**Kick-off: cabinet glue jetting machine with vision**

We need a floor-standing cabinet machine that finds small parts by camera and jets dots of glue onto them. The buyers are contract electronics assemblers. They load trays by hand and compare several quotations, so aim for the middle of the market. Plan for 150 machines a year.

**Work**
- 100,000 dots an hour while jetting, on parts 20 mm apart over a field of 180 x 160 mm
- Dot position repeatable within 0.05 mm
- Parts up to 40 mm tall; tray and parts up to 10 kg
- Room for other tools at the head, up to 5 kg; the head must not fall when power goes
- Customers' fixtures bolt to an M5 grid at 50 mm pitch
- Glue comes in 30 cc syringes of any make

**Operator**
- Trays are changed many times an hour, at 750 to 950 mm above the floor, with no restart afterwards
- No moving part may be within reach before it stops (ISO 13855)
- The keyboard shelf and the controls take 200 N from a leaning hand

**Site**
- Indoors, 15 to 35 °C, single-phase 220 V, at most 2 kW; air at 0.7 MPa through 8 mm tube
- Through a 900 mm doorway with the console taken off; in use within 1,200 wide, 1,300 deep and 1,900 high
- Under 400 kg, and one person can roll it into place
- Guards in front of mains open only with a key or tool; those in front of moving parts do too, or stop the machine when opened

**Making it**
We cut, fold, weld and coat sheet, and we mill and turn. Outside firms supply castings, mouldings, extrusions, heat treatment, plating, circuit boards and the usual motion and control parts.

The designer's answer:

**What the dot rate asks of the axes**

100,000 dots an hour is 27.8 a second, so a row of ten parts gets 0.36 s. Stopping at each part would waste most of that, so the valve fires on the move. At 700 mm/s the row's 180 mm takes 0.26 s. That leaves 0.10 s to turn round, which is 14 m/s². I rate the axes at 800 mm/s.

**Move the work or the head**

A gantry would leave the tray still. It would also carry a beam, the vertical slide, the syringe, the camera and their leads at 14 m/s², on two raised rails beside the tray. I move the tray instead: Y rides on X, and a fixed column carries the head, which only moves up and down. The price is width. The 280 mm table with its 400 mm stroke sweeps 680, which fits inside a cabinet 800 wide.

Nozzle and camera stand 58 apart, and both reach the whole 280 x 200 table. Jetting needs 200 of the Y stroke, and a further 71 brings the table forward for loading.

**Drives for 27 kg**

I estimate saddle, table and full tray at 26.5 kg. Turning round takes 14 x 26.5 = 371 N, plus the share of screw and rotor. Belts would be cheaper, but their stretch comes straight off the 0.05 mm. I choose 16 mm ball screws of 20 mm lead with 400 W servos. 800 mm/s is then 2,400 rpm; a 10 mm lead would need 4,800 from a 3,000 rpm motor. Thrust is 1.27 x 2π x 0.9 / 0.02 = 359 N rated and 1,074 N peak. Turning takes only 0.10 of each 0.36 s, so it heats the motor like a steady 371 x √(0.10 / 0.36) = 196 N, before screw and rotor.

Each screw is held by a pair of angular contact bearings at the motor. Its tail bearing floats 1 mm each way, so warmth doesn't load the screw. X and Y share their motor blocks, caps, tail blocks, nut housings, shims and spacers.

At the loading end the table's centre hangs 116 mm in front of the front X rail. 135 N x 116 / 220 = 71 N then comes off the rear rail, more than the saddle's own weight is estimated to put there, so the guides must hold both ways. I use profile rails: 20 mm for X and 15 mm for Y. One rail of each pair lies against a shoulder, and the other is set to follow it.

**Loading without a gate**

A door opened for every tray would cost seconds each time. I leave a bay 560 x 195 open and put a light curtain behind its pillars. Curtain 8 ms, relay 13 ms and braking 25 ms make 46 ms; at 2,000 mm/s a hand covers 92 mm, and the standard's minimum is 100. The table's front edge stops 100 behind the beams. A trip brakes the axes and then removes their torque, while mains and encoders stay on, so START is enough to go on.

Stopping from 800 mm/s in 25 ms takes 10 mm and 32 m/s², or 850 N on the estimated mass. About a fifth of the peak thrust is left for screw, coupling and rotor. The rubber-like stop rings stand 12 mm past the stroke.

**A flat bed in a welded cabinet**

Rails screwed to a weldment would copy its distortion. The mechanism therefore stands on its own ground steel plate, 710 x 810 x 19 mm, shimmed level on eight pads. It weighs 85 kg. Aluminium of that thickness would bend three times as much. The frame below is 40 x 40 x 3 tube.

**Column and head**

The column is bolted up from 6061 plate, because a casting would need a pattern for 150 a year. Its two sides are 20 thick and 72 deep where they rise from the foot. A 5 kg tool, 398 mm forward of their middle, bends them and so lowers the nozzle by 50 x 398² x 190 / (69,000 x 1.24 million) = 0.018 mm. That is constant for a given tool, so calibration removes it.

Z has a 100 mm stroke, a 5 mm lead and a 200 W servo with a spring-applied brake. Its 724 N rated thrust carries about 75 N of head and tool. The slide's fixed foot ends 50 above the tray, which sets the height of the work. Spare M5 holes in the head plate take other tools. The syringe holder's hole is 26.5 across, to pass any 30 cc barrel.

A strip on the table frames a dot plate and holds a purge cup. A touch switch on the saddle finds the nozzle's height.

**Doors, panels and console**

The upper front lifts for service. Open, two 150 N gas springs on a 57 mm lever give 17 N m against the door's estimated 12. Shut, the lever is only 12 mm, and 4.5 N m against an estimated 8 leave the door down. Five panels stand on pins behind key-locked latches.

The keyboard tray hangs on a 30 x 20 x 2 tube. With 200 N on its far front corner, bending gives 35 MPa and torsion 33, together 67 MPa in S235. The 3 mm tray is the weaker piece: 200 x 320 / 440 mm³ gives about 145 MPa beside the tube. A 6 mm plate behind the pillar's sheet spreads the screws' load.

**Processes at 150 a year**

Skins are 1.5 mm DC01, laser-cut, folded, welded and powder-coated. No stamping dies are needed, but bends need reliefs and bolt holes need room for weld scatter: the hood has 9 mm holes for M6. Their cut edges are brushed to R0.3 before folding. That is handwork, so the routing will need a step for it between laser and press brake.

Most mechanism pieces are milled from 6061 plate. Grinding the bed is neither our work nor on the list of outside work, so a supplier has to be found before release. Nearly every dowel pair enters one hole and one slot, which leaves their distance free and saves reaming at assembly. Motors, screws, guides, valve, optics and controls are bought.

**Leads and air**

Y's leads pass up through the bed and along X in a drag chain of 48 mm radius. The head's leads rise inside the column and hang in a loop to a clamp on the head plate; only the syringe's air tube passes the clamp by. Air passes a lockable shut-off, filter regulator and dump valve on the outside of the back, where they can be read and drained.

**Building and servicing**

The base is wired from above before the bed is lowered in. X, column, Y and head follow, and the welded hood goes on over them, before the console, lift door and panels. Each second rail and nut housing is tightened after a run from end to end. The X drive sits 28 mm left of its stroke, so its motor can be drawn off inside the hood. Raising the feet by a little over 3 mm puts the machine on its castors.

**Check against the brief**

- Dot rate: met by calculation; to be tested with a full tray.
- Repeatability of 0.05 mm: to be tested.
- Finding parts by camera: not shown; field of view and focus with the 25 mm lens have to be worked out.
- Field and fixtures: met; the whole 280 x 200 table is reached, and has 5 x 4 M5 holes at 50 mm pitch.
- 40 mm parts: met, with 50 mm clear.
- 10 kg and 5 kg: met on thrust; the 25 ms stop is to be measured.
- Syringes, and a head that stays up: met, by the 26.5 hole and the brake, which holds 75 x 0.005 / 2π = 0.06 N m, a tenth of the motor's rated torque.
- Loading height: met, tray top at 828 (750 to 950).
- **Reach to moving parts: missed.** The table keeps its 100 mm. The Y motor and the bracket of the chain's moving end travel sideways just below sill height, only 19 and 14 mm behind the beams. They need a fixed shield before release. Only 5 mm lie between the curtain's bars and the bracket, and 8 between the motor and the table that passes over it, and the chain runs on behind the left pillar. Still to be worked out is a shield that keeps clear of all these and of the beams, even under a leaning hand, or a place further forward for the curtain.
- Restart after loading: met; mains and encoders stay on, and START re-arms the guard relay.
- 200 N on the console: the tray's tube is strong enough; the button plate's bending has to be worked out, and the tray, its mount and the pillar are to be tested.
- Power: 1,000 W of motors and 510 W of other loads, before drive losses; to be measured against 2 kW.
- Doorway: met, 837 over the feet (900). Size in use: met, 1,092 x 1,160 x 1,660 (1,200 x 1,300 x 1,900).
- Mass: estimated at 350 kg; to be weighed. On an uneven floor two opposite castors can take nearly all the weight, 175 kg each, which would overload 150 kg ones. They are therefore rated 200 kg each, half of the 400 kg allowed. They are 77 tall; at over 80 the machine would stand on them instead of its feet. Whether one person can roll it is to be tested.
- Guards: met; panels and base doors need a key, and the lift door's switch stops the axes. A loose base door could swing while someone works behind it, so each carries a 5 mm steel bar inside. With the door at 90°, one leg of the bar stands in the door's lower flange and the other in a hole in the base's floor, which locks the door open.
- 220 V and 8 mm air tube: met. 0.7 MPa: to be checked against the ratings of air set and jet controller. 15 to 35 °C: to be tested.
- Price: not costed.

The model doesn't have the fixed shield yet.

design.py (build123d, millimetres) builds the pieces and their assembly, and ends with product, the parts list, where each made piece names the folder of its shop programs. Its other words: bodies: what moves as one, the first standing still; joins: how the copies of a body hold; joints: a tree, each at 0 in the pose drawn; stops: copies that meet at the end of a range; loops: pins that close a linkage; couples: gears, screws, belts and cables; cables: drawn only; order: each copy with the way it comes from, and how far; show: about six seconds of the product at work; carries: the load of its use; yearly: how many are made in a year; spec: the ratings, loads, sizes and flows of such a product; drives: what moves each axis; tools: tool points with their payload. Part 1 of 5:

FILE: design.py
"""Cabinet vision glue jetting machine: an XY table under a jet valve and camera on a fixed column."""

import math
from collections import defaultdict
from types import SimpleNamespace as Sizes

from build123d import *


# ---------------------------------------------------------------- sizes: cabinet
# x is 0 in the middle of the cabinet, y on its front face, z on the floor.
WIDTH, DEPTH = 800, 900
HALF = WIDTH / 2
CLEAR, DECK, SILL, TOP = 80, 680, 815, 1490  # underside of the base, its top, the bay's sill, the roof
BEVEL = 50  # the hood's top front edge
SKIN = 1.5  # sheet of the skins; every bend has its sheet's thickness as inside radius
GAP = 2  # round doors and panels
BAY, JAMB = 280, 60  # half the bay's width; depth of the pillars
PILLAR_X = 338  # middle line of the console
RETURN = 30  # the base's front and back wrap so far round the corners

TUBE, TUBE_WALL, TUBE_R = 40, 3, 4  # frame
LEG_X, LEG_Y = HALF - SKIN - TUBE / 2, SKIN + TUBE / 2
INNER_X = LEG_X - TUBE / 2
FOOT_PLATE, FINGER = (120, 200, 10), (15.5, 35.5)  # its finger, so far behind the face, props a door's ear
RIVET_HOLE, RIVET_HEAD = 9, (13, 1.5)  # M6 rivet nuts in the tubes; hood and electrical plate sit on their heads
LOW_RAIL, TOP_RAIL = CLEAR + FOOT_PLATE[2] + TUBE / 2, DECK - RIVET_HEAD[1] - TUBE / 2
FLOOR_RAILS = (LEG_Y + TUBE, 350, DEPTH - LEG_Y - TUBE)
FLOOR_T = 2
FLOOR = LOW_RAIL + TUBE / 2 + FLOOR_T
POST_Y, MOUNT_RAILS = 642, (170, 590)  # posts and rails that carry the electrical plate
HOOD_BOLTS, HOOD_HOLE, HOOD_WASHER = (-320, -140, 140, 320), 9, 1.6  # from the middle of a side rail; wide holes, for the weldments' scatter
CASTOR_AT, CASTOR_HOLES = (345, 160), 50

BED, BED_SHIM = (710, 810, 19), 1  # ground from flattened, stress-relieved 20 mm plate, and shimmed level on its pads
BED_BOLTS = [(s * 334, y) for s in (-1, 1) for y in (160, 340, 560, 810)]
BED_EYES = [(s * 300, y) for s in (-1, 1) for y in (200, 700)]  # M10 for the hoist's eye bolts
PAD = (40, 50, 10)
BED_NOTCH = (300, 72)  # the front corners are open to the pillars
CHAIN_Y, COLUMN_X = 108, -18
BED_PORTS = {"x motor": (328, 424, 28), "y axis": (-42, CHAIN_Y, 36), "x switches": (-110, 658, 18), "column": (COLUMN_X, 826, 40)}

DOOR_W, DOOR_Z, DOOR_DEPTH = 466, (92.5, 620.5), 20  # base doors
DOOR_GAP, WASHER, DOOR_SWING = 2.5, 1, 120
EAR_X, PIVOT = 211, (217, 10)  # inner end of the ears; the pivot's x, and its depth behind the face
PIN_D, PIN_HOLE, HINGE_PAD = 5, 5.3, (29, 14, 5)
STAY_T, STAY_H, STAY_LEG, STAY_TIP = 5, 14, (12, 42), (6, 10)  # bar that locks a base door open; width and length of its legs and of their tips
STAY_DOOR, STAY_FLOOR, STAY_HOLES = 80, (100, 96), (8.5, 14)  # its first hole in the door; its hole in the floor, from the middle and the face; their diameters
STAY_L = math.hypot(PIVOT[0] - STAY_FLOOR[0], PIVOT[0] - STAY_DOOR + STAY_FLOOR[1] - PIVOT[1])  # between its legs, for a door open by 90 degrees
CATCH_PLAY = 0.6  # behind cams and clips, for the folds' scatter and the powder
LIP = 12  # rebate behind doors and panels
LOCK_AT, LOCK_SPINDLE, LOCK_SCREWS = (-172, 357), 30, 48
ISOLATOR_AT, ISOLATOR_CUP = (318, 583), (78, 26)
FANS, FAN_HOLES = ((-298, 290), (298, 540)), 82.5  # on the back, as seen from behind
MAINS_AT, AIR_AT = (-298, 180), (300, 450)
AIR_SET_AT, AIR_SET_HOLES, DUMP_VALVE_Y, DUMP_LEAD_Z = (325, 330), 50, -45, 200  # outside, where it is read, drained and locked off

RIM, SEAL, SEAL_SQUEEZE = 16, (9, 3), 1  # depth of the lift-off panels' rebates; width and free thickness of the tape on them
PANEL_PIN, PANEL_PIN_IN, PANEL_PIN_Z, PANEL_TILT = (4, 8, 6), 80, -(RIM + SKIN) / 2, 4  # a panel stands on two pins (pin, collar, length), and is tilted out and lifted off
LOW_PANEL = ((80, 600), (145, 615))  # openings: along y, along z
HIGH_PANEL = ((60, 840), (735, 1420))
BACK_PANEL = ((-280, 280), (910, 1420))
LATCH_IN, LATCH_CUT, LATCH_BOLT = 30, (38, 24), (14, 4)

DOOR_BOTTOM, HINGE_Y, HINGE_X, HINGE_RISE = 1010, 180, 160, 4  # lift door
HINGE_HOLES, DOOR_OPEN = (30, 36), 80
WINDOW, WINDOW_Z, WINDOW_R = (400, 245), 1223, 28
BACK_WINDOW = (400, 320)
PANE_T, PANE_LAP, STRIP, STRIP_PITCH = 5, 10, (200, 22, 2), 170
BAR_W, BAR_OUT, PANE_TAPE = 12, 17.5, 2  # the tapped bars behind the clamp strips squeeze the pane's edge tape to 1.5
PULL, PULL_Z, PULL_SCREWS = (104, 46), 1045, 47
SPRING_RISE, SPRING_THREAD, SPRING_L, SPRING_STROKE, SPRING_N = 9, 8, 245, 90, 150
SPRING_DOOR, SPRING_Y, SPRING_SPARE = (152, 1443), 100, 3
LUG_T, LUG_TAIL, LUG_RIB, BOSS_D = 6, (250, 1394), (1150, 24), 20  # the lug's tail ends the door's swing; its rib's lower end and depth
STOP_SLEEVE = (28, 10)  # rubber, on the bosses that the tails meet
SPRING_X = BAY - GAP - SKIN - LUG_T  # seats of the ball studs
FLAT_TUBE, ROOF_BAR_Y = (30, 20, 2), 220  # tray arm, and the bar behind the hinges
STOP_X, STOP_Z, SWITCH_HOLES = 263, 1065, (18, 38)  # door stops
CURTAIN_X, CURTAIN_L, CURTAIN_HOLES = 305, 240, 200  # light curtain behind the pillars; its beams reach from under the sill to over the door's edge
CURTAIN_Z = (SILL + DOOR_BOTTOM) / 2
SILL_SCREWS, SILL_LIP = ((30, 702), (30, 728)), 15
LAMP_Y, LAMP_L, LAMP_HOLES, LAMP_DROP = 320, 330, 350, 100

BUTTON_PLATE, BUTTON_Z, BUTTON_PITCH, BUTTON_SCREWS = (64, 224), 1133, 42, (52, 212)
GAUGE_AT, SOCKET_AT, SOCKET_CUP = (-345, 1020), (-345, 952), (49, 28)
TRAY, TRAY_AT, TRAY_T = (390, 190, 16), (478, -105, 914), 3
TRAY_MOUNT, TRAY_SCREWS, TRAY_ARM_L = (104, 46, 5), (84, 24), 145
MOUSE_PORT = (32, 905)  # in the right wall
MONITOR, MONITOR_AT, MONITOR_TILT, VESA = (345, 285, 48), (462, -45, 1523), 8, 100
ARM_T, ARM_AT, ARM_HOLES = 5, (345, 117.5), (60, 65)  # monitor arm
BACKING = (104, 104, 6)  # behind the sheet, under the tray mount and the monitor arm
MONITOR_PORT = (345, 210)  # in the roof

# ---------------------------------------------------------------- sizes: axes
# Each axis has its own frame: x along the screw, from its shoulder at the fixed bearing
AXIS_H, NUT_H, FLANGE_H, BLOCK_H = 22, 20, 30, 18  # from the screw to the base, the carriage, the top of the motor flange and of the block
FLOOR_H, CARRIAGE_H, CARRIAGE_FLOOR = 10, 18, 8
MOTOR_SQ, MOTOR_PILOT, MOTOR_PCD, MOTOR_SHAFT = 60, 50, 70, (14, 30)
COVER_HOLES, COVER_IN = 28, 6.5
NIP = 0.5  # the fixed bearings stand proud of their block, so that the cap clamps their outer rings
FLOAT = 1  # the tail bearing has so much room each way in its bore, for the scatter and the warmth of the screw
SHIM = 0.5  # on each nut housing; chosen from 0.3 to 0.7 at assembly, so that the nut runs level with its bearings
FLAG_W, HOME_SWITCH = 18, 28
# The limit switches trip at "trip" past the stroke and the bumpers stand at "over". From full speed, X with its payload stops in 10 mm, Y in 6 and Z in 0.9.
XY = Sizes(  # 16 x 20 screw, 400 W
    d=16, lead=20, travel=400, trip=1, over=12, home=13, ring=(12, 28, 8), tail_ring=(10, 26, 8), groove=(9.6, 1.1), wall=6, lock=10, spanner=19, key=5, end=(10, 15),
    coupling=(32, 34), face=86, flange=10, half=31, pocket=18, m=5, feet=(-30, -66), cap=8, cap_m=4, cap_holes=(38, 24), bumper=(34, 10),
    nut=(28, 40), nut_flange=(50, 10, 38), pcd=38, angle=45, housing=52, housing_holes=(24, 40), tail=20, tail_at=(8, 15.5), motor=90, torque=(1.27, 3.8), speed=800)
ZZ = Sizes(  # 12 x 5 screw, 200 W with brake
    d=12, lead=5, travel=100, trip=0.3, over=1.5, home=7, ring=(8, 22, 7), tail_ring=(6, 17, 6), groove=(5.7, 0.8), wall=5, lock=7, spanner=13, key=3, end=(6, 10),
    coupling=(28, 29), face=73, flange=10, half=27, pocket=16, m=4, feet=(-26, -54), cap=6, cap_m=3, cap_holes=(32, 22), bumper=(30, 5),
    nut=(24, 30), nut_flange=(42, 10, 30), pcd=32, angle=30, housing=46, housing_holes=(18, 36), tail=17, tail_at=(6, 13), motor=110, torque=(0.64, 1.91), speed=250)
for drive in (XY, ZZ):
    drive.seat = 2 * drive.ring[2]
    drive.journal = drive.seat + drive.wall + 1 + drive.lock + 2
    drive.nut_at = drive.cap + drive.bumper[1] + drive.over  # the nut at the motor's end of its stroke
    drive.thread = drive.nut_at + drive.nut[1] + drive.nut_flange[1] + drive.travel + drive.over + drive.bumper[1]
    drive.length = drive.thread + FLOAT  # the screw, from shoulder to shoulder
    drive.middle = drive.home + drive.travel / 2
    drive.limits = (-FLAG_W / 2 - drive.trip, drive.travel + FLAG_W / 2 + drive.trip)
    drive.extent = (drive.flange - drive.face, drive.thread + drive.tail)
    drive.foot_holes = [(x, s * (drive.half + drive.pocket) / 2) for x in drive.feet for s in (-1, 1)]
    drive.foot_dowels = [(sum(drive.feet) / 2, y) for _, y in drive.foot_holes[:2]]
    drive.tail_holes, drive.tail_dowels = ([(drive.thread + x, s * (drive.half - 6.5)) for s in (-1, 1)] for x in drive.tail_at)
    drive.cover_holes = [(x, s * COVER_HOLES / 2) for x in (COVER_IN - drive.face, drive.thread + drive.tail / 2) for s in (-1, 1)]
    drive.nut_holes = [(u * drive.pcd / 2 * math.cos(math.radians(drive.angle)), v * drive.pcd / 2 * math.sin(math.radians(drive.angle))) for u in (-1, 1) for v in (-1, 1)]

X_RAIL = Sizes(length=640, w=20, h=17.5, waist=15, pitch=60, m=5, hole=6, head=9.5, sink=8.5, screw=20, top=30, gap=4.6, wide=44, long=77.5, steel=50.5, holes=(36, 32), deep=7, y=110, spread=120)
Y_RAIL = Sizes(length=575, w=15, h=15, waist=11, pitch=60, m=4, hole=4.5, head=7.5, sink=5.3, screw=20, top=28, gap=4.3, wide=34, long=61.4, steel=39.4, holes=(26, 26), deep=5, y=49, spread=80)
Z_RAIL = Sizes(length=205, w=12, h=8, waist=10, pitch=25, m=3, hole=3.5, head=6, sink=4.5, screw=10, top=13, gap=3, wide=27, long=45.4, steel=32.4, holes=(20, 20), deep=4, y=42, spread=50)
# ISO 13855: light curtain (8 ms), relay (13 ms) and braking (25 ms) ask for 100 mm. The stroke ends with the table so far behind the beams, and 109 behind the sill.
X_Y, Y_SHOULDER = 495, 264  # the X screw and the Y screw's shoulder, behind the front
Y_SEAT = X_Y - Y_SHOULDER
Y_SLIDE = Sizes(drive=XY, rail=Y_RAIL, half=67, carriage=(144, 160), screws=(148, 110), bolts=[(Y_SEAT + x, y) for x in (-110, 110) for y in (-22, 22)], dowels=[(Y_SEAT + x, 0) for x in (-70, 70)], switches=sorted((*XY.limits, HOME_SWITCH)))
Z_SLIDE = Sizes(drive=ZZ, rail=Z_RAIL, half=58, carriage=(96, 138), screws=(126, 70), bolts=[(x, y) for x in (25, 140) for y in (-15, 15)], dowels=[(55, 0), (110, 0)], switches=ZZ.limits)
X_SHIFT = 28  # the X drive lies so far left of its stroke, which leaves room to draw its motor off
X_SWITCHES = [x - X_SHIFT for x in Y_SLIDE.switches]
SADDLE, SADDLE_NOTCH = (170, 268, 12), 44
RISER_W, RISER_BOLTS, RISER_DOWELS = 34, (-270, -90, 90, 270), [(-210, 0), (210, 0)]
SCREW_BED_BOLTS, SCREW_BED_DOWELS = [(x, y) for x in (20, 245, 470) for y in (-20, 20)], [(60, 0), (430, 0)]
FLAG_T, FLAG_L, FLAG_HOLES, FLAG_DROP, SWITCH_PITCH = 1.5, 47.5, 12, 4, 19
DOWEL, PEG, DOWEL_L, PEG_X = 6, 4, 16, 20  # large and small dowels, their length, and the small ones' place on a carriage's ribs
DOWEL_IN, SLOT_DEPTH = 9, 8  # a dowel is set so deep in the piece that keeps it; the second of each pair stands in a blind slot
SLOT_RUN, SLOT_PLAY = 3, 0.02  # the slot is so much longer and wider than its dowel

X_POSE, Y_POSE, Z_POSE = 52, 78, 50.5  # each carriage's distance from the motor's end of its stroke
X_AXIS_Z = DECK + FLOOR_H + AXIS_H
Y_AXIS_Z = X_AXIS_Z + NUT_H + SADDLE[2] + FLOOR_H + AXIS_H
TABLE_X = XY.travel / 2 - X_POSE
TABLE, TABLE_SHIFT, TABLE_SINK = (280, 200, 12), -8, 7.4
TABLE_Z = Y_AXIS_Z + NUT_H + CARRIAGE_H
FIXTURE, FIXTURE_X, NEST = (240, 184, 2), -16, (11, 1)
FIXTURE_PINS, FIXTURE_SCREWS = ([(FIXTURE_X + x, y) for x in (-110, 110)] for y in (0, -40))
LOCATING_PIN = (DOWEL - 0.02, 2.5, DOWEL + 0.02, 11)  # g6 head and its height; p6 shank and its depth
PIN_COLLAR, PIN_SEAT = (8, 1.8), (9, 2)  # the pin is pressed down to its collar, which lies sunk under the pallet
STATION, STATION_X, STATION_SCREWS, STATION_PITCH = (30, 140, 2), 123, 124, 38  # calibration strip
TOUCH_X, TOUCH_Z, TOUCH_FOOT, TOUCH_BRACKET = 164, 824, (76, 16), (30, 4)  # nozzle height switch, on the saddle beside the table
CHAIN_X, CHAIN_R, CHAIN_END, CHAIN_BORE, CHAIN_HOLES = 82, 48, (28, 46, 20), (30, 15), 38  # drag chain; its ends lie so far left of the middles of bed and saddle
CHAIN_Z = [DECK + SKIN + k * CHAIN_R for k in (0, 2)]  # undersides of the fixed and the moving end
CABLE_BRACKET_T, CABLE_BRACKET_X = 3, (-52, -32)  # carries the moving end; its screws on the Y base's ledge
TROUGH, TROUGH_X, TROUGH_SCREW = (290, 56, 14), -209, -344  # the chain rolls in it
CLAMP_AT, CLAMP_HOLES, CLAMP_H = (5, 1084), 29, 24  # grips the head's leads, on a tab of its plate

COLUMN_Y, COLUMN_W = (790, 874), 116
COLUMN_FOOT, FOOT_Y, COLUMN_SIDE, COLUMN_PLATE = (190, 150, 15), 805, 20, 12
ARM_Z, ARM_SLOPE = (885, 1110), 90
HEAD_Y, HEAD_T = 462, 10  # face of the head plate
Z_AXIS_Y, Z_SHOULDER = HEAD_Y + HEAD_T + CARRIAGE_H + NUT_H, 1054
ARM_Y = Z_AXIS_Y + AXIS_H + FLOOR_H
HEAD_Z = 895  # lower edge of the head plate
HEAD_GRID = [(x, HEAD_Z + 10 + 25 * k) for x in (-56, 3) for k in range(6)]  # M5, for other tools
CARRIAGE_Z = Z_SHOULDER - ZZ.home - Z_POSE
TOOL_Y, CAMERA_X, VALVE_X, NOZZLE_Z = 440, -26, 32, 880
CAMERA, CAMERA_Z = (29, 42), 975
VALVE_SCREWS, VALVE_SCREWS_Z, VALVE_TOP = (14, 13), 922, 985
SYRINGE_Y, SYRINGE_Z, SYRINGE_D, HOLDER_D = 402, 948, 25, 26.5  # the holder passes any maker's 30 cc barrel

# ---------------------------------------------------------------- sizes: electrics
PANEL, PANEL_SCREWS = (430, 460, 3), (390, MOUNT_RAILS[1] - MOUNT_RAILS[0])
DRIVES_AT, DRIVE_HOLES = [(x, 90) for x in (-150, -95, -40)], 172
BOARD, BOARD_AT, BOARD_HOLES, BOARD_RISE = (120, 80, 1.6), (100, 140), (110, 70), 12
BOARD_PLUGS = {"supply": (-42, -31), "fans": (-26, -31), "brake": (-8, -31), "dump valve": (9, -31), "work light": (26, -31), "trigger": (43, -31),
               "x switches": (-39, 31), "y switches": (-16, 31), "column": (7, 31), "console": (34, 31), "card": (5, 4)}
FILTER_AT, FILTER_HOLES = (130, 20), 75
DIN_Y, DIN_L, DIN_SCREWS = -110, 380, (-180, -20, 180)
EARTH_AT, EARTH_HOLES = (40, -178), 73
PC_AT, PC_HOLES = (-110, 300), (200, 300)
JET_BOX_AT, JET_BOX_HOLES = (140, 220), (235, 120)
LIGHT_BOX_AT, LIGHT_BOX_HOLES = (140, 440), (84, 60)

# ---------------------------------------------------------------- sizes: ISO metric fasteners
PITCH = {3: 0.5, 4: 0.7, 5: 0.8, 6: 1, 8: 1.25, 10: 1.5, 16: 2}
PASS = {3: 3.4, 4: 4.5, 5: 5.5, 6: 6.6, 8: 9, 10: 11, 16: 17.5}
LOOSE = {4: 4.8, 5: 5.8, 6: 7}  # where a piece is aligned before it is tightened
SINK = {3: (6.5, 3.4), 4: (8, 4.4), 5: (10, 5.4), 6: (11, 6.5)}  # counterbores
CAP_HEAD = {3: (5.5, 2.5), 4: (7, 3), 5: (8.5, 4), 6: (10, 5), 8: (13, 6), 10: (16, 8)}  # head, key
BUTTON_HEAD = {3: (5.7, 1.65, 2), 4: (7.6, 2.2, 2.5), 5: (9.5, 2.75, 3), 6: (10.5, 3.3, 4)}  # head, height, key
CLINCH = {3: (4.2, 6.3, 1.5), 4: (5.4, 7.9, 2)}  # hole, body, height

# ---------------------------------------------------------------- features
# Sketches across X are in (y, z), across Y in (x, z), across Z in (x, y). A span is (from, to) along that axis.
ADD, CUT = Mode.ADD, Mode.SUBTRACT
WAY = {"X": (1, 0, 0), "Y": (0, 1, 0), "Z": (0, 0, 1)}
CENTRE = ((0, 0),)


def across(axis, at):
    return {"X": Plane.YZ.offset(at), "Y": Plane.XZ.offset(-at), "Z": Plane.XY.offset(at)}[axis]


def both(size, at=0):
    return (at - size / 2, at + size / 2)


def grid(u, v, at=(0, 0)):
    """The corners of a rectangle; two points if one side is 0."""
    return sorted({(a, b) for a in both(u, at[0]) for b in both(v, at[1])})


def row(count, pitch, at=0):
    return [at + (k - (count - 1) / 2) * pitch for k in range(count)]


def pad(axis, span, u, v, at=CENTRE, r=0, mode=ADD):
    with BuildSketch(across(axis, span[0])) as sketch:
        with Locations(*at):
            RectangleRounded(u, v, r) if r else Rectangle(u, v)
    extrude(sketch.sketch, span[1] - span[0], dir=WAY[axis], mode=mode)


def rod(axis, span, d, at=CENTRE, mode=ADD):
    with BuildSketch(across(axis, span[0])) as sketch:
        with Locations(*at):
            Circle(d / 2)
    extrude(sketch.sketch, span[1] - span[0], dir=WAY[axis], mode=mode)


def hexagon(axis, span, flats, at=CENTRE, mode=ADD):
    with BuildSketch(across(axis, span[0])) as sketch:
        with Locations(*at):
            RegularPolygon(flats / 2, 6, major_radius=False)
    extrude(sketch.sketch, span[1] - span[0], dir=WAY[axis], mode=mode)


def prism(axis, span, corners, r=0, mode=ADD):
    with BuildSketch(across(axis, span[0])) as sketch:
        Polygon(*corners, align=None)
        if r:
            fillet(sketch.vertices(), r)
    extrude(sketch.sketch, span[1] - span[0], dir=WAY[axis], mode=mode)


def slab(x, y, z, mode=ADD):
    pad("Z", z, abs(x[1] - x[0]), abs(y[1] - y[0]), [(sum(x) / 2, sum(y) / 2)], mode=mode)


def turned(axis, profile, mode=ADD):
    """A body of revolution from (diameter, place along the axis)."""
    with BuildSketch(Plane.XZ) as sketch:
        Polygon(*[(at, d / 2) if axis == "X" else (d / 2, at) for d, at in profile], align=None)
    revolve(sketch.sketch, Axis.X if axis == "X" else Axis.Z, mode=mode)


def hole(axis, span, d, at=CENTRE):
    rod(axis, span, d, at, CUT)


def tapped(axis, face, depth, m, at):
    """Blind tapped holes, drilled three pitches deeper than the thread."""
    hole(axis, (face, face + depth), m, at)
    hole(axis, (face, face + depth + math.copysign(3 * PITCH[m], depth)), m - PITCH[m], at)


def sunk(axis, span, m, at, deep=None, series=PASS):
    """Clearance holes, counterbored for cap screws at the span's start."""
    hole(axis, span, series[m], at)
    hole(axis, (span[0], span[0] + math.copysign(deep or SINK[m][1], span[1] - span[0])), SINK[m][0], at)


def dowelled(span, d, pair):
    """For two dowels that enter at the span's start: a reamed hole, and a slot in line with it, which sets the angle and leaves their distance free."""
    (x0, y0), (x1, y1) = pair
    hole("Z", span, d, [(x0, y0)])
    with BuildSketch(across("Z", span[0])) as sketch:
        with Locations((x1, y1)):
            SlotCenterToCenter(SLOT_RUN, d + SLOT_PLAY, rotation=math.degrees(math.atan2(y1 - y0, x1 - x0)))
    extrude(sketch.sketch, math.copysign(SLOT_DEPTH, span[1] - span[0]), dir=WAY["Z"], mode=CUT)


def seat(span, d, lead=0.5):
    """A bore on the x axis, with a lead-in at the span's start."""
    a, b = span
    turned("X", [(0, a), (d + 2 * lead, a), (d, a + math.copysign(lead, b - a)), (d, b), (0, b)], CUT)


def bent_section(plane, points, t):
    """Sheet along the points, which are the corners of one face; the metal lies to their right."""
    face = [Vector(p) for p in points]
    ways = [(b - a).normalized() for a, b in zip(face, face[1:])]
    right = [Vector(w.Y, -w.X) for w in ways]
    back = [p + (a + b) * (t / (1 + a.dot(b))) for p, a, b in zip(face, [right[0], *right], [*right, right[-1]])]
    with BuildSketch(plane) as sketch:
        Polygon(*[(p.X, p.Y) for p in face + back[::-1]], align=None)
        for k, (a, b) in enumerate(zip(ways, ways[1:]), 1):
            outer, inner = (face[k], back[k]) if a.cross(b).Z < 0 else (back[k], face[k])
            fillet(sketch.vertices().sort_by_distance(outer)[0], 2 * t)
            fillet(sketch.vertices().sort_by_distance(inner)[0], t)
    return sketch.sketch


def fold(axis, span, points, t=SKIN):
    extrude(bent_section(across(axis, span[0]), points, t), span[1] - span[0], dir=WAY[axis])


def flange(a, b, depth, lip=0, relief=None, face=Plane.XY, t=SKIN):
    """Folds the edge a-b of a face inward, with a relief at each end. Seen from outside the sheet lies left of a-b; a lip returns as a rebate."""
    start, end = face.from_local_coords(a), face.from_local_coords(b)
    along, length, relief, reach = (end - start).normalized(), (end - start).length, relief or t, 3 * t
    section = Plane(start, face.z_dir.cross(along), along)
    with BuildSketch(section.offset(-relief)) as notch:
        Rectangle(reach, t, align=(Align.MIN, Align.MAX))
    extrude(notch.sketch, length + 2 * relief, dir=along, mode=CUT)
    extrude(bent_section(section, [(-lip, -depth)] * bool(lip) + [(0, -depth), (0, 0), (reach, 0)], t), length, dir=along)


def pan(w, h, depth, t=SKIN):
    """A sheet with all four edges folded toward -z; the corners are open by a relief."""
    x, y, short = w / 2, h / 2, 3 * t
    pad("Z", (-t, 0), w, h)
    for a, b in (((short - x, -y), (x - short, -y)), ((x, short - y), (x, y - short)), ((x - short, y), (short - x, y)), ((-x, y - short), (-x, short - y))):
        flange(a, b, depth, relief=short, t=t)


def opening(u, v):
    """An opening for a lift-off panel: flanged all round, with a rebate above and below. Both rebates have holes for its pins, as one base side is the other turned over."""
    slab(u, v, (-SKIN, 0), CUT)
    for a, b in (((u[1] - 4, v[0]), (u[0] + 4, v[0])), ((u[0] + 4, v[1]), (u[1] - 4, v[1]))):
        flange(a, b, RIM, LIP)
    for a, b in (((u[0], v[0] + 30), (u[0], v[1] - 30)), ((u[1], v[1] - 30), (u[1], v[0] + 30))):
        flange(a, b, RIM + LATCH_BOLT[1])
    pad("X", (u[0] - SKIN, u[1] + SKIN), LATCH_BOLT[0] + 1, LATCH_BOLT[1], [(sum(v) / 2, -RIM - LATCH_BOLT[1] / 2)], mode=CUT)  # the latches' bolts lie in these notches
    hole("Y", (v[0] - SKIN, v[1] + SKIN), LOOSE[PANEL_PIN[0]], grid(u[1] - u[0] - 2 * PANEL_PIN_IN, 0, (sum(u) / 2, PANEL_PIN_Z)))


# ---------------------------------------------------------------- base frame
# Skins, doors and panels are drawn as seen from outside: z = 0 is the outer face, y the height.
# Their cut edges are brushed to R0.3 before folding, and drawn square
def tube(length):
    pad("X", both(length), TUBE, TUBE, r=TUBE_R)
    pad("X", both(length), TUBE - 2 * TUBE_WALL, TUBE - 2 * TUBE_WALL, r=TUBE_R - TUBE_WALL, mode=CUT)


LEG_L, POST_L = DECK - CLEAR - FOOT_PLATE[2], TOP_RAIL - LOW_RAIL - TUBE
SIDE_RAIL_L, CROSS_RAIL_L = DEPTH - 2 * LEG_Y - TUBE, 2 * INNER_X
TUBE_TOP = (TUBE / 2, TUBE / 2 - TUBE_WALL)


def make_leg():
    with BuildPart() as leg:
        tube(LEG_L)
    return leg.part


def make_post():
    with BuildPart() as post:
        tube(POST_L)
        hole("Z", TUBE_TOP, 6.6)  # vent
    return post.part


def make_side_rail():
    with BuildPart() as rail:
        tube(SIDE_RAIL_L)
        hole("Z", TUBE_TOP, RIVET_HOLE, [(x, 0) for x in HOOD_BOLTS])  # rivet nuts for the hood; vents in the lower rails
    return rail.part


def make_cross_rail():
    with BuildPart() as rail:
        tube(CROSS_RAIL_L)
        hole("Z", TUBE_TOP, RIVET_HOLE, grid(PANEL_SCREWS[0], 0))  # rivet nuts for the electrical plate; vents in the other rails
    return rail.part


CASTOR_SCREWS = grid(CASTOR_HOLES, CASTOR_HOLES, (CASTOR_AT[0] - LEG_X, CASTOR_AT[1] - LEG_Y))


def make_foot_plate():
    (w, h, t), edge, tip, (near, far) = FOOT_PLATE, TUBE / 2, EAR_X - LEG_X, (y - LEG_Y for y in FINGER)
    with BuildPart() as plate:
        prism("Z", both(t), [(edge, -edge), (edge, h - edge), (edge - w, h - edge), (edge - w, far), (tip, far), (tip, near), (edge - w, near), (edge - w, -edge)], TUBE_R)
        hole("Z", both(t), PASS[16])  # under the leg's weld nut
        hole("Z", both(t), 6, CASTOR_SCREWS)
    return plate.part


def make_bed_pad():
    """Welded in a jig; the bed is shimmed level on the eight of them."""
    w, h, t = PAD
    with BuildPart() as lug:
        pad("Z", (-t, 0), w, h, [(INNER_X - BED_BOLTS[-1][0] - w / 2, 0)])
        hole("Z", (-t, 0), 10)
    return lug.part


FLOOR_SCREWS = {"pc": grid(*PC_HOLES, PC_AT), "jet": grid(*JET_BOX_HOLES, JET_BOX_AT), "light": grid(*LIGHT_BOX_HOLES, LIGHT_BOX_AT)}


def make_floor():
    with BuildPart() as floor:
        pad("Z", (-FLOOR_T, 0), CROSS_RAIL_L - 3, SIDE_RAIL_L - 1, [(0, DEPTH / 2)], 3)
        hole("Z", (-FLOOR_T, 0), CLINCH[4][0], sum(FLOOR_SCREWS.values(), []))
        hole("Z", (-FLOOR_T, 0), STAY_HOLES[1], [STAY_FLOOR, (-STAY_FLOOR[0], DEPTH - STAY_FLOOR[1])])  # for the doors' stays
    return floor.part


# ---------------------------------------------------------------- base skins and doors
DOOR_EDGE = DOOR_W / 2 + DOOR_GAP
EAR_TOP, LINTEL = DOOR_Z[0] - WASHER, DOOR_Z[1] + GAP


def base_end():
    """Front or back of the base: the door hangs between the lintel and an ear, and shuts on a rebate."""
    fold("Y", (CLEAR, DECK), [(-HALF, -RETURN), (-HALF, 0), (HALF, 0), (HALF, -RETURN)])
    slab(both(2 * DOOR_EDGE), (EAR_TOP, LINTEL), (-SKIN, 0), CUT)
    slab(both(2 * EAR_X), (CLEAR, EAR_TOP), (-SKIN, 0), CUT)
    flange((4 - DOOR_EDGE, LINTEL), (DOOR_EDGE - 4, LINTEL), DOOR_DEPTH)
    flange((DOOR_EDGE, LINTEL - 23), (DOOR_EDGE, EAR_TOP + 23), DOOR_DEPTH)
    flange((-DOOR_EDGE, EAR_TOP + 23), (-DOOR_EDGE, LINTEL - 23), DOOR_DEPTH, LIP)
    flange((DOOR_EDGE - 4, EAR_TOP), (EAR_X, EAR_TOP), DOOR_DEPTH)
    flange((-EAR_X, EAR_TOP), (4 - DOOR_EDGE, EAR_TOP), DOOR_DEPTH)
    hole("Y", (CLEAR, DECK), PIN_HOLE, [(PIVOT[0], -PIVOT[1])])


def make_base_front():
    with BuildPart() as skin:
        base_end()
        pad("Z", (-SKIN, 0), ISOLATOR_CUP[0] - 2 * SKIN, ISOLATOR_CUP[0] - 2 * SKIN, [ISOLATOR_AT], 2, CUT)
    return skin.part


AIR_SET_SCREWS, DUMP_LEAD_AT = grid(AIR_SET_HOLES, 0, AIR_SET_AT), (AIR_SET_AT[0] + DUMP_VALVE_Y, DUMP_LEAD_Z)


def make_base_back():
    with BuildPart() as skin:
        base_end()
        hole("Z", (-SKIN, 0), 88, FANS)
        hole("Z", (-SKIN, 0), PASS[4], [p for fan in FANS for p in grid(FAN_HOLES, FAN_HOLES, fan)])
        hole("Z", (-SKIN, 0), 20.5, [MAINS_AT])
        hole("Z", (-SKIN, 0), 16.5, [AIR_AT])
        hole("Z", (-SKIN, 0), CLINCH[4][0], AIR_SET_SCREWS)
        hole("Z", (-SKIN, 0), 20, [DUMP_LEAD_AT])
    return skin.part


def make_base_side():
    with BuildPart() as skin:
        slab((RETURN, DEPTH - RETURN), (CLEAR, DECK), (-SKIN, 0))
        opening(*LOW_PANEL)
    return skin.part


def make_isolator_cup():
    with BuildPart() as cup:
        pan(ISOLATOR_CUP[0], ISOLATOR_CUP[0], ISOLATOR_CUP[1])
        hole("Z", (-SKIN, 0), 12)
        hole("Z", (-SKIN, 0), PASS[4], grid(48, 48))
    return cup.part


DOOR_H, DOOR_MID = DOOR_Z[1] - DOOR_Z[0], sum(DOOR_Z) / 2
LOCK = (LOCK_AT[0], LOCK_AT[1] - DOOR_MID)


def make_base_door():
    with BuildPart() as door:
        pan(DOOR_W, DOOR_H, DOOR_DEPTH)
        hole("Y", both(DOOR_H), PIN_HOLE, [(PIVOT[0], -PIVOT[1])])
        hole("Y", (-DOOR_H / 2, SKIN - DOOR_H / 2), STAY_HOLES[0], [(x, -PIVOT[1]) for x in (STAY_DOOR, STAY_DOOR - STAY_L)])
        pad("Z", (-SKIN, 0), 22, 82, [LOCK], 3, CUT)
        hole("Z", (-SKIN, 0), PASS[4], grid(0, 2 * LOCK_SCREWS, LOCK))
    return door.part


def make_hinge_pad():
    """Welded into a door's corner, to its face, rim and side."""
    w, h, t = HINGE_PAD
    with BuildPart() as lug:
        pad("Z", (0, t), w, h)
        hole("Z", (0, t), PIN_HOLE)
    return lug.part


def make_door_stay():
    """Kept on the lower flange inside a base door. To lock the door open, one leg stands in the flange and the other in the floor; y = 0 lies on the flange."""
    half, (w, leg), (tip, deep) = STAY_L / 2, STAY_LEG, STAY_TIP
    end = [(half + w / 2, leg + STAY_H), (half + w / 2, 0), (half + tip / 2, 0), (half + tip / 2, -deep), (half - tip / 2, -deep), (half - tip / 2, 0), (half - w / 2, 0), (half - w / 2, leg)]
    with BuildPart() as stay:
        prism("Z", both(STAY_T), end + [(-x, y) for x, y in end[::-1]])
    return stay.part


PIN_GRIP = HINGE_PAD[2] + 2 * SKIN + GAP + CATCH_PLAY
PIN_PROFILE = [(0, 2), (9, 2), (10, 1.5), (10, 0), (PIN_D, 0), (PIN_D, -PIN_GRIP), (4, -PIN_GRIP), (4, -PIN_GRIP - 0.8), (PIN_D, -PIN_GRIP - 0.8), (PIN_D, -13), (PIN_D - 1, -13.5), (0, -13.5)]


def make_pivot_pin():
    with BuildPart() as pin:
        turned("Z", PIN_PROFILE)  # grooved for an E-clip DIN 6799 4
    return pin.part


CAM_Z, CAM_T = -DOOR_DEPTH - SKIN - CATCH_PLAY, 5


def make_lock_cam():
    with BuildPart() as cam:
        pad("Z", (-CAM_T, 0), 72, 26, [(-24, 0)], 8)
        pad("Z", (-CAM_T, 0), 8.3, 8.3, mode=CUT)  # on the lock's 8 mm square
    return cam.part


# ---------------------------------------------------------------- lift-off panels and windows
def panel_size(hatch):
    return hatch[0][1] - hatch[0][0] - 2 * GAP, hatch[1][1] - hatch[1][0] - 2 * GAP


def panel_seal(hatch):
    """Sponge tape on the middle of a rebate. The panel's rim squeezes it from 3 to 2, which stops it rattling; the cabinet isn't dust-tight."""
    return built(pad, "Z", (0, SEAL[1]), panel_size(hatch)[0] / 2, SEAL[0])


def pin_places(hatch):
    return both(panel_size(hatch)[0] + 2 * GAP - 2 * PANEL_PIN_IN)


def latch_places(hatch):
    return grid(panel_size(hatch)[0] - 2 * LATCH_IN, 0)


def panel(hatch):
    w, h = panel_size(hatch)
    pan(w, h, RIM - SEAL[1] + SEAL_SQUEEZE)
    hole("Y", (-h / 2, SKIN - h / 2), CLINCH[3][0], [(x, PANEL_PIN_Z) for x in pin_places(hatch)])
    pad("Z", (-SKIN, 0), *LATCH_CUT, latch_places(hatch), mode=CUT)


def make_low_panel():
    with BuildPart() as cover:
        panel(LOW_PANEL)
    return cover.part


def make_high_panel():
    with BuildPart() as cover:
        panel(HIGH_PANEL)
    return cover.part


def make_back_panel():
    with BuildPart() as cover:
        panel(BACK_PANEL)
        pad("Z", (-SKIN, 0), *BACK_WINDOW, r=WINDOW_R, mode=CUT)
    return cover.part


def bar_places(window):
    """The four tapped bars round a window; each one's y points away from it."""
    return [Rot(0, 0, turn) * Pos(0, size / 2 + BAR_OUT) for turn, size in zip((0, 90, 180, 270), window[::-1] * 2)]


def pane(window):
    pad("Z", (-PANE_T, 0), window[0] + 2 * PANE_LAP, window[1] + 2 * PANE_LAP, r=4)


def pane_tape(window):
    """Sponge tape round a pane's edge; it holds the pane between the bars, and lets the acrylic grow."""
    w, h = (size + 2 * PANE_LAP for size in window)
    with BuildPart() as tape:
        pad("Z", (-PANE_T, 0), w + 2 * PANE_TAPE, h + 2 * PANE_TAPE, r=4 + PANE_TAPE)
        pad("Z", (-PANE_T, 0), w, h, r=4, mode=CUT)
    return tape.part


def make_front_pane():
    with BuildPart() as glass:
        pane(WINDOW)
    return glass.part


def make_back_pane():
    with BuildPart() as glass:
        pane(BACK_WINDOW)
    return glass.part


def make_clamp_strip():
    with BuildPart() as strip:
        pad("Z", (-STRIP[2], 0), *STRIP[:2], [(0, (BAR_W - STRIP[1]) / 2)], 2)
        hole("Z", (-STRIP[2], 0), PASS[4], grid(STRIP_PITCH, 0))
    return strip.part


def make_tapped_bar():
    with BuildPart() as bar:
        pad("Z", (-PANE_T, 0), STRIP[0], BAR_W)
        hole("Z", (-PANE_T, 0), 4, grid(STRIP_PITCH, 0))
    return bar.part


# ---------------------------------------------------------------- hood
CREASE = TOP - BEVEL
PILLAR_TOP = CREASE - 1.1  # under the end of the roof's bevel
PILLAR_FACE = (0, SKIN)
BUTTONS = row(5, BUTTON_PITCH)[::-1]  # the stop button first
TRAY_MOUNT_Z = TRAY_AT[2] - TRAY_MOUNT[1] / 2
HOOD_FLANGE, PILLAR_LEG = 38, 14


def hood_wall():
    """The right wall; x is the depth."""
    with BuildPart() as wall:
        prism("Z", (-SKIN, 0), [(PILLAR_LEG, DECK), (DEPTH - 10, DECK), (DEPTH - 10, TOP - SKIN), (BEVEL + 1, TOP - SKIN), (PILLAR_LEG, CREASE + PILLAR_LEG - 2.5)])
        fold("Y", (DECK, TOP - SKIN), [(DEPTH - 10, 0), (DEPTH - SKIN, 0), (DEPTH - SKIN, -25)])
        for a, b in ((70, X_Y - 50), (X_Y + 50, DEPTH - 30)):  # the gap passes the X motor
            flange((a, DECK), (b, DECK), HOOD_FLANGE)
        opening(*HIGH_PANEL)
        hole("Y", (DECK, DECK + SKIN), HOOD_HOLE, [(DEPTH / 2 + y, LEG_X - HALF) for y in HOOD_BOLTS])
    return wall.part


def make_hood_right():
    with BuildPart() as wall:
        add(hood_wall())
        hole("Z", (-SKIN, 0), 20, [MOUSE_PORT])
    return wall.part


def make_hood_left():
    with BuildPart() as wall:
        add(mirror(hood_wall(), Plane.YZ, mode=Mode.PRIVATE))
    return wall.part


def pillar(side):
    """A channel from the jamb of the bay round to the wall, as seen from the front; side is -1 on the left."""
    outer, inner = side * HALF, side * BAY
    fold("Y", (DECK, PILLAR_TOP), [(inner, -JAMB), (inner, 0), (outer, 0), (outer, -PILLAR_LEG)][::side])
    prism("X", (outer, outer - side * SKIN), [(PILLAR_TOP, -PILLAR_LEG), (PILLAR_TOP, -4.5), (CREASE + 2, -4.5), (CREASE + PILLAR_LEG - 2.5, -PILLAR_LEG)][::-1])
    hole("X", (inner, inner + side * SKIN), CLINCH[4][0], [(z, -y) for y, z in SILL_SCREWS])


def make_right_pillar():
    with BuildPart() as post:
        pillar(1)
        pad("Z", (-SKIN, 0), 36, 200, [(PILLAR_X, BUTTON_Z)], 4, CUT)
        hole("Z", (-SKIN, 0), CLINCH[3][0], grid(*BUTTON_SCREWS, (PILLAR_X, BUTTON_Z)))
        hole("Z", (-SKIN, 0), LOOSE[6], grid(*TRAY_SCREWS, (PILLAR_X, TRAY_MOUNT_Z)))
    return post.part


def make_left_pillar():
    inside = SOCKET_CUP[0] - 2 * SKIN
    with BuildPart() as post:
        pillar(-1)
        pad("Z", (-SKIN, 0), 31, 31, [GAUGE_AT], mode=CUT)
        pad("Z", (-SKIN, 0), inside, inside, [SOCKET_AT], 2, CUT)
    return post.part


def make_hood_back():
    with BuildPart() as back:
        slab(both(WIDTH - 2 * SKIN), (DECK, TOP - SKIN), (-SKIN, 0))
        opening(*BACK_PANEL)
    return back.part


HINGE_SCREWS = {leaf: [p for x in (-HINGE_X, HINGE_X) for p in grid(HINGE_HOLES[0], 0, (x, HINGE_Y + s * HINGE_HOLES[1] / 2))] for leaf, s in (("door", -1), ("roof", 1))}

ARM_SCREWS = grid(*ARM_HOLES, ARM_AT)


def make_roof():
    """Two fingers run forward over the pillars and down the bevel."""
    edge = HINGE_Y + GAP
    with BuildPart() as roof:
        slab(both(WIDTH), (edge, DEPTH), (-SKIN, 0))
        for span in ((-HALF, -BAY), (BAY, HALF)):
            fold("X", span, [(0, -BEVEL), (BEVEL, 0), (edge, 0)])
        flange((4 - BAY, edge), (BAY - 4, edge), 25, relief=4)
        hole("Z", (-SKIN, 0), CLINCH[4][0], HINGE_SCREWS["roof"])
        hole("Z", (-SKIN, 0), LOOSE[5], ARM_SCREWS)
        hole("Z", (-SKIN, 0), 30, [MONITOR_PORT])
    return roof.part


def flat_tube(span):
    w, h, t = FLAT_TUBE
    pad("Z", span, w, h, r=t + 1)
    pad("Z", span, w - 2 * t, h - 2 * t, r=1, mode=CUT)


ROOF_BAR_L = 2 * (BAY + SKIN)


def make_roof_bar():
    """Takes the hinges' load to the cheeks."""
    with BuildPart() as bar:
        flat_tube(both(ROOF_BAR_L))
    return bar.part


def make_backing_plate():
    w, h, t = BACKING
    with BuildPart() as plate:
        pad("Z", (-t, 0), w, h, r=6)
        hole("Z", (-t, 0), 6, grid(*TRAY_SCREWS))
        hole("Z", (-t, 0), 5, grid(*ARM_HOLES))
    return plate.part


def swung(point, angle):
    """Where a point (y, z) of the lift door is when the door is open by the angle."""
    y, z, a = point[0] - HINGE_Y, point[1] - TOP - HINGE_RISE, math.radians(angle)
    return HINGE_Y + y * math.cos(a) + z * math.sin(a), TOP + HINGE_RISE - y * math.sin(a) + z * math.cos(a)


SPRING_OPEN = swung(SPRING_DOOR, DOOR_OPEN)  # the springs are just short of their full length as the door meets its stops
SPRING_HOOD = (SPRING_Y, SPRING_OPEN[1] - math.sqrt((SPRING_L - SPRING_SPARE) ** 2 - (SPRING_OPEN[0] - SPRING_Y) ** 2))
DOOR_STOP = swung((LUG_TAIL[0] - 24 - STOP_SLEEVE[0] / 2, LUG_TAIL[1] + 11), DOOR_OPEN)
BOSS_L = BAY + SKIN - SPRING_X
BOSS_PROFILE = [(0, 0), (BOSS_D, 0), (BOSS_D, BOSS_L - 0.5), (BOSS_D - 1, BOSS_L), (0, BOSS_L)]


def make_cheek():
    """Closes the pillar beside the door, and carries a gas spring and a door stop."""
    with BuildPart() as cheek:
        prism("Z", (-1, 1), [(30, TOP - 250), (130, TOP - 250), (260, TOP - SKIN), (BEVEL + 2, TOP - SKIN), (6, CREASE + 2), (6, CREASE - 30), (30, CREASE - 54)], 3)
        hole("Z", (-1, 1), LOOSE[6], [SPRING_HOOD, DOOR_STOP])  # behind the bosses, for the tap
    return cheek.part


def make_spring_boss():
    with BuildPart() as boss:
        turned("Z", BOSS_PROFILE)
        hole("Z", (0, BOSS_L), 6)
    return boss.part


def make_socket_cup():
    with BuildPart() as cup:
        pan(SOCKET_CUP[0], SOCKET_CUP[0], SOCKET_CUP[1])
        hole("Z", (-SKIN, 0), 8.2)
    return cup.part


def make_stop_bracket():
    x = STOP_X - BAY
    with BuildPart() as bracket:
        fold("Z", both(90), [(0, 32), (0, 0), (x - 9, 0)], 2)
        hole("Y", (0, 2), CLINCH[4][0], [(x, 0)])
        hole("Y", (0, 2), CLINCH[3][0], [(x, z) for z in SWITCH_HOLES])
    return bracket.part


def make_curtain_bracket():
    x = CURTAIN_X - BAY - SKIN
    with BuildPart() as bracket:
        fold("Z", both(CURTAIN_L - 10), [(0, -18), (0, 0), (x + 9, 0)], 2)
        hole("Y", (-2, 0), CLINCH[3][0], grid(0, CURTAIN_HOLES, (x, 0)))
    return bracket.part


def make_sill():
    with BuildPart() as sill:
        fold("X", both(2 * BAY), [(DECK + 1, 0), (SILL, 0), (SILL, -JAMB), (SILL - SILL_LIP, -JAMB)])  # the lip turns the raw edge away from the hand
        flange((BAY, DECK + 1), (BAY, SILL - SILL_LIP - 6), 45)
        flange((-BAY, SILL - SILL_LIP - 6), (-BAY, DECK + 1), 45)
        hole("X", both(2 * BAY), LOOSE[4], [(z, -y) for y, z in SILL_SCREWS])
    return sill.part


LIFT_HALF = BAY - GAP


def make_lift_door():
    """Front, bevel and a strip of roof in one sheet; drawn in the cabinet's x and y, with z = 0 on top."""
    low, edge = DOOR_BOTTOM - TOP, HINGE_Y - GAP
    with BuildPart() as door:
        fold("X", both(2 * LIFT_HALF), [(DOOR_DEPTH, low), (0, low), (0, -BEVEL), (BEVEL, 0), (edge, 0), (edge, -DOOR_DEPTH)])
        flange((LIFT_HALF, low + 6), (LIFT_HALF, -BEVEL - 22), DOOR_DEPTH, face=Plane.XZ)
        flange((-LIFT_HALF, -BEVEL - 22), (-LIFT_HALF, low + 6), DOOR_DEPTH, face=Plane.XZ)
        flange((LIFT_HALF, BEVEL + 22), (LIFT_HALF, edge - 6), DOOR_DEPTH)
        flange((-LIFT_HALF, edge - 6), (-LIFT_HALF, BEVEL + 22), DOOR_DEPTH)
        pad("Y", PILLAR_FACE, *WINDOW, [(0, WINDOW_Z - TOP)], WINDOW_R, CUT)
        pad("Y", PILLAR_FACE, 84, 36, [(0, PULL_Z - TOP)], 3, CUT)
        hole("Y", PILLAR_FACE, PASS[3], grid(2 * PULL_SCREWS, 0, (0, PULL_Z - TOP)))
        hole("Z", (-SKIN, 0), CLINCH[4][0], HINGE_SCREWS["door"])
        pad("Y", (edge - SKIN, edge), 44, 5, grid(2 * HINGE_X, 0, (0, -12)), 2, CUT)  # a slot under each hinge
    return door.part


def make_spring_lug():
    """Welded to the door's side flanges and to its rear flange, which takes the spring's push to the hinges.
    It runs on as a rib round the bevel, where the flanges are open; drawn in the cabinet's y and z."""
    (y, z), (tail_y, tail_z), (end, deep), off, rear = SPRING_DOOR, LUG_TAIL, LUG_RIB, 2 * SKIN, HINGE_Y - GAP - SKIN
    rib = [(rear, TOP - off), (BEVEL + SKIN, TOP - off), (off, CREASE - SKIN), (off, end), (DOOR_DEPTH, end), (deep, CREASE - 10), (BEVEL + 10, TOP - deep), (y - 30, TOP - deep)]
    with BuildPart() as lug:
        prism("Z", both(LUG_T), rib + [(y - 12, z - 12), (tail_y - 24, z - 22), (tail_y - 24, tail_z), (tail_y, tail_z), (tail_y, z - 2), (rear, z + 12)], 2)
        hole("Z", both(LUG_T), 6, [SPRING_DOOR])
    return lug.part


# ---------------------------------------------------------------- console
def make_button_plate():
    with BuildPart() as plate:
        pad("Z", (0, SKIN), *BUTTON_PLATE, r=3)
        hole("Z", (0, SKIN), 22.3, [(0, BUTTONS[0])])
        hole("Z", (0, SKIN), 19.2, [(0, y) for y in BUTTONS[1:]])
        hole("Z", (0, SKIN), PASS[3], grid(*BUTTON_SCREWS))
    return plate.part


def make_tray():
    with BuildPart() as tray:
        pan(*TRAY, TRAY_T)
    return tray.part


def make_tray_mount():
    with BuildPart() as mount:
        pad("Z", (0, TRAY_MOUNT[2]), *TRAY_MOUNT[:2], r=4)
        hole("Z", (0, TRAY_MOUNT[2]), PASS[6], grid(*TRAY_SCREWS))
    return mount.part


def make_tray_arm():
    with BuildPart() as arm:
        flat_tube((0, TRAY_ARM_L))
    return arm.part


VESA_T, TILT = 3, math.radians(MONITOR_TILT)
ARM_KNEE = MONITOR_AT[1] + VESA_T / math.cos(TILT) + (MONITOR_AT[2] - TOP) * math.tan(TILT)


def make_monitor_arm():
    """Lies on the roof and reaches out past the corner; z = 0 is its underside."""
    left, right = both(70, MONITOR_AT[0])
    with BuildPart() as arm:
        fold("X", (left, right), [(-10, 0), (ARM_KNEE, 0), (ARM_KNEE - 70 * math.sin(TILT), 70 * math.cos(TILT))], ARM_T)
        prism("Z", (0, ARM_T), [(left, -10), (right, -10), (right, 40), (395, 170), (298, 170), (298, 65), (375, 65)])
        hole("Z", (0, ARM_T), PASS[5], ARM_SCREWS)
    return arm.part


def make_vesa_plate():
    with BuildPart() as plate:
        pad("Z", (-VESA_T, 0), VESA + 16, VESA + 16, r=6)
        hole("Z", (-VESA_T, 0), PASS[4], grid(VESA, VESA))  # VESA 100, M4
    return plate.part


# ---------------------------------------------------------------- electrical compartment
PANEL_HOLES = {"drives": [p for at in DRIVES_AT for p in grid(0, DRIVE_HOLES, at)], "filter": grid(FILTER_HOLES, 0, FILTER_AT), "rail": [(x, DIN_Y) for x in DIN_SCREWS], "earth": grid(EARTH_HOLES, 0, EARTH_AT)}


def make_electrical_plate():
    span = (-PANEL[2], 0)
    with BuildPart() as plate:
        pad("Z", span, *PANEL[:2], r=5)
        hole("Z", span, LOOSE[6], grid(*PANEL_SCREWS))
        hole("Z", span, CLINCH[4][0], sum(PANEL_HOLES.values(), []))
        hole("Z", span, CLINCH[3][0], grid(*BOARD_HOLES, BOARD_AT))
    return plate.part

def make_interface_board():
    with BuildPart() as board:
        pad("Z", (0, BOARD[2]), *BOARD[:2])
        hole("Z", (0, BOARD[2]), 3.2, grid(*BOARD_HOLES))
    return board.part


# ---------------------------------------------------------------- frames of the cabinet's faces and of the axes
HERE = Location()
FRONT = Plane.XZ.location
BACK = Plane((0, DEPTH, 0), (-1, 0, 0), (0, 1, 0)).location
RIGHT = Plane((HALF, 0, 0), (0, 1, 0), (1, 0, 0)).location
LEFT = Plane((-HALF, 0, 0), (0, -1, 0), (-1, 0, 0)).location
X_FRAME = Plane((XY.middle - X_SHIFT, X_Y, X_AXIS_Z), (-1, 0, 0), (0, 0, 1)).location
Y_FRAME = Plane((TABLE_X, Y_SHOULDER, Y_AXIS_Z), (0, 1, 0), (0, 0, 1)).location
Z_FRAME = Plane((COLUMN_X, Z_AXIS_Y, Z_SHOULDER), (0, 0, -1), (0, -1, 0)).location
TABLE_Y = Y_SHOULDER + XY.home + Y_POSE + TABLE_SHIFT


def on_bed(points):
    """Points of the X frame in the cabinet's x and y."""
    return [(XY.middle - X_SHIFT - x, X_Y - y) for x, y in points]


def rail_holes(rail):
    return row(int((rail.length - 20) // rail.pitch) + 1, rail.pitch)


def block_places(rail):
    return grid(rail.spread, 2 * rail.y)


def block_holes(rail):
    return [p for at in block_places(rail) for p in grid(*rail.holes, at)]


def housing_holes(drive, shift=0):
    """The nut housing's screws, from the middle of the carriage."""
    return grid(*drive.housing_holes, (drive.nut_at + drive.nut[1] / 2 - drive.home + shift, 0))


def switch_holes(drive, switches, y):
    return [p for x in switches for p in grid(SWITCH_PITCH, 0, (drive.home + x, y))]


# ---------------------------------------------------------------- bed and X axis
X_FLAG_Y = -(SADDLE[1] + FLAG_T) / 2
RISER_H = NUT_H + AXIS_H + FLOOR_H - X_RAIL.top
RISER_SCREWS = [(x, X_Y + s * X_RAIL.y) for s in (-1, 1) for x in RISER_BOLTS]
RISER_PINS = [(x, X_Y - X_RAIL.y + y) for x, y in RISER_DOWELS]
FOOT_BOLTS, FOOT_DOWELS = grid(154, 96, (0, -12)), grid(154, 0, (0, -12))
CHAIN_SCREWS = grid(0, CHAIN_HOLES, (-CHAIN_X, CHAIN_Y))


def on_foot(points):
    return [(COLUMN_X + x, FOOT_Y + y) for x, y in points]


BED_DOWELS = RISER_PINS + on_foot(FOOT_DOWELS) + on_bed(SCREW_BED_DOWELS)


def make_bed():
    """In the cabinet's x and y; z = 0 is the ground top."""
    w, h, t = BED
    x, (front, back), (notch_x, notch_y) = w / 2, both(h, DEPTH / 2), BED_NOTCH
    with BuildPart() as bed:
        prism("Z", (-t, 0), [(-notch_x, front), (notch_x, front), (notch_x, notch_y), (x, notch_y), (x, back), (-x, back), (-x, notch_y), (-notch_x, notch_y)], 8)
        for px, py, d in BED_PORTS.values():
            hole("Z", (-t, 0), d, [(px, py)])
        hole("Z", (-t, 0), PASS[10], BED_BOLTS)
        hole("Z", (-t, 0), 10, BED_EYES)
        hole("Z", (-t, 0), DOWEL, BED_DOWELS)
        hole("Z", (-t, 0), 8, on_foot(FOOT_BOLTS))
        tapped("Z", 0, -13, 6, RISER_SCREWS + on_bed(SCREW_BED_BOLTS))
        tapped("Z", 0, -8, 3, on_bed(switch_holes(XY, X_SWITCHES, X_FLAG_Y)))
        tapped("Z", 0, -10, 4, [(TROUGH_SCREW, CHAIN_Y), *CHAIN_SCREWS])
    return bed.part


def riser():
    """z = 0 is the rail's seat."""
    slab(both(X_RAIL.length), both(RISER_W), (-RISER_H, 0))
    tapped("Z", 0, -13, X_RAIL.m, [(x, 0) for x in rail_holes(X_RAIL)])
    sunk("Z", (0, -RISER_H), 6, [(x, 0) for x in RISER_BOLTS])


def make_riser():
    """Dowelled to the bed; it carries the master rail against a shoulder."""
    with BuildPart() as bar:
        riser()
        slab(both(X_RAIL.length), (X_RAIL.w / 2, RISER_W / 2), (0, 3))
        dowelled((-RISER_H, 0), DOWEL, RISER_DOWELS)
    return bar.part


def make_plain_riser():
    """Carries the second rail, which is free to follow the first."""
    return built(riser)


BASE_FLOOR = (-AXIS_H, -AXIS_H - FLOOR_H)


def make_screw_bed():
    with BuildPart() as bar:
        slab(XY.extent, both(2 * XY.half + 4), BASE_FLOOR)
        hole("Z", BASE_FLOOR, XY.m, XY.foot_holes + XY.tail_holes)
        hole("Z", BASE_FLOOR, PEG, XY.foot_dowels + XY.tail_dowels)
        sunk("Z", BASE_FLOOR, 6, SCREW_BED_BOLTS)
        dowelled(BASE_FLOOR[::-1], DOWEL, SCREW_BED_DOWELS)
    return bar.part


def on_saddle(points):
    """Points of the Y frame, from the middle of the saddle."""
    return [(y, Y_SEAT - x) for x, y in points]


def make_saddle():
    """Notched to pass the motor; z = 0 lies on the blocks."""
    w, h, t = SADDLE
    with BuildPart() as saddle:
        pad("Z", (0, t), w, h, r=4)
        pad("Z", (0, t), w, 2 * XY.half + 18, [(-SADDLE_NOTCH - w / 2, 0)], 7, CUT)
        sunk("Z", (t, 0), X_RAIL.m, block_holes(X_RAIL) + housing_holes(XY, X_SHIFT))
        hole("Z", (t, 0), 4, grid(0, TOUCH_FOOT[1], (-TOUCH_FOOT[0], X_Y - TOOL_Y)))
        hole("Z", (t, 0), 6, on_saddle(Y_SLIDE.bolts))
        hole("Z", (t, 0), DOWEL, on_saddle(Y_SLIDE.dowels))
        tapped("Y", -h / 2, 7, 3, grid(FLAG_HOLES, 0, (0, FLAG_DROP)))
    return saddle.part


# ---------------------------------------------------------------- screw drives: X and Y share their pieces
MOTOR_HOLES = grid(MOTOR_PCD / math.sqrt(2), MOTOR_PCD / math.sqrt(2))
FOOT_GRIP = 32  # under the heads of the blocks' screws
PEG_HOLE = DOWEL_IN + 1


def motor_block(drive):
    """Motor flange, coupling chamber and seat of the fixed bearings in one piece."""
    face, back, inner = -drive.face, drive.extent[0], -drive.seat - drive.wall
    wide = both(2 * max(FLANGE_H, drive.half))
    slab((face, back), wide, both(2 * FLANGE_H))
    slab((back, -NIP), wide, (-AXIS_H, BLOCK_H))
    if drive.half < FLANGE_H:  # waisted to pass between the guide blocks
        pad("Z", (-AXIS_H, BLOCK_H), -2 * back, 20, grid(0, 2 * drive.half + 20), 6.5, CUT)
    pad("Z", (-AXIS_H, BLOCK_H), inner - back, 2 * drive.pocket, [((inner + back) / 2, 0)], 6.5, CUT)
    seat((face, face + 3.5), MOTOR_PILOT)  # 60 mm servo: pilot 50, M4 on 70
    hole("X", (face, back + 6.5), drive.coupling[0] + 2)
    hole("X", (face, back), 4, MOTOR_HOLES)
    seat((-NIP, -drive.seat), drive.ring[1])
    hole("X", (0, inner), drive.ring[1] - 4)
    tapped("X", -NIP, -8, drive.cap_m, grid(*drive.cap_holes))
    sunk("Z", (BLOCK_H, -AXIS_H), drive.m, drive.foot_holes, BLOCK_H + AXIS_H - FOOT_GRIP, LOOSE)
    dowelled((-AXIS_H, PEG_HOLE - AXIS_H), PEG, drive.foot_dowels)
    tapped("Z", FLANGE_H, -6, 3, drive.cover_holes[:2])


def bearing_cap(drive):
    pad("X", (0, drive.cap), drive.cap_holes[0] + 12, 2 * BLOCK_H, r=3)
    hole("X", (0, drive.cap), drive.ring[1] - 4)
    sunk("X", (drive.cap, 0), drive.cap_m, grid(*drive.cap_holes))


def on_tail(drive, points):
    return [(x - drive.thread, y) for x, y in points]


def tail_block(drive):
    """The floating bearing slides in its bore, clear of the bumper and of the bore's floor; x = 0 is the face toward the nut."""
    slab((0, drive.tail), both(2 * drive.half), (-AXIS_H, FLANGE_H))
    seat((0, drive.tail_ring[2] + 2 * FLOAT), drive.tail_ring[1])
    hole("X", (0, drive.tail), drive.tail_ring[1] - 4)
    sunk("Z", (FLANGE_H, -AXIS_H), drive.m, on_tail(drive, drive.tail_holes), FLANGE_H + AXIS_H - FOOT_GRIP, LOOSE)
    dowelled((-AXIS_H, PEG_HOLE - AXIS_H), PEG, on_tail(drive, drive.tail_dowels))
    tapped("Z", FLANGE_H, -6, 3, on_tail(drive, drive.cover_holes[2:]))
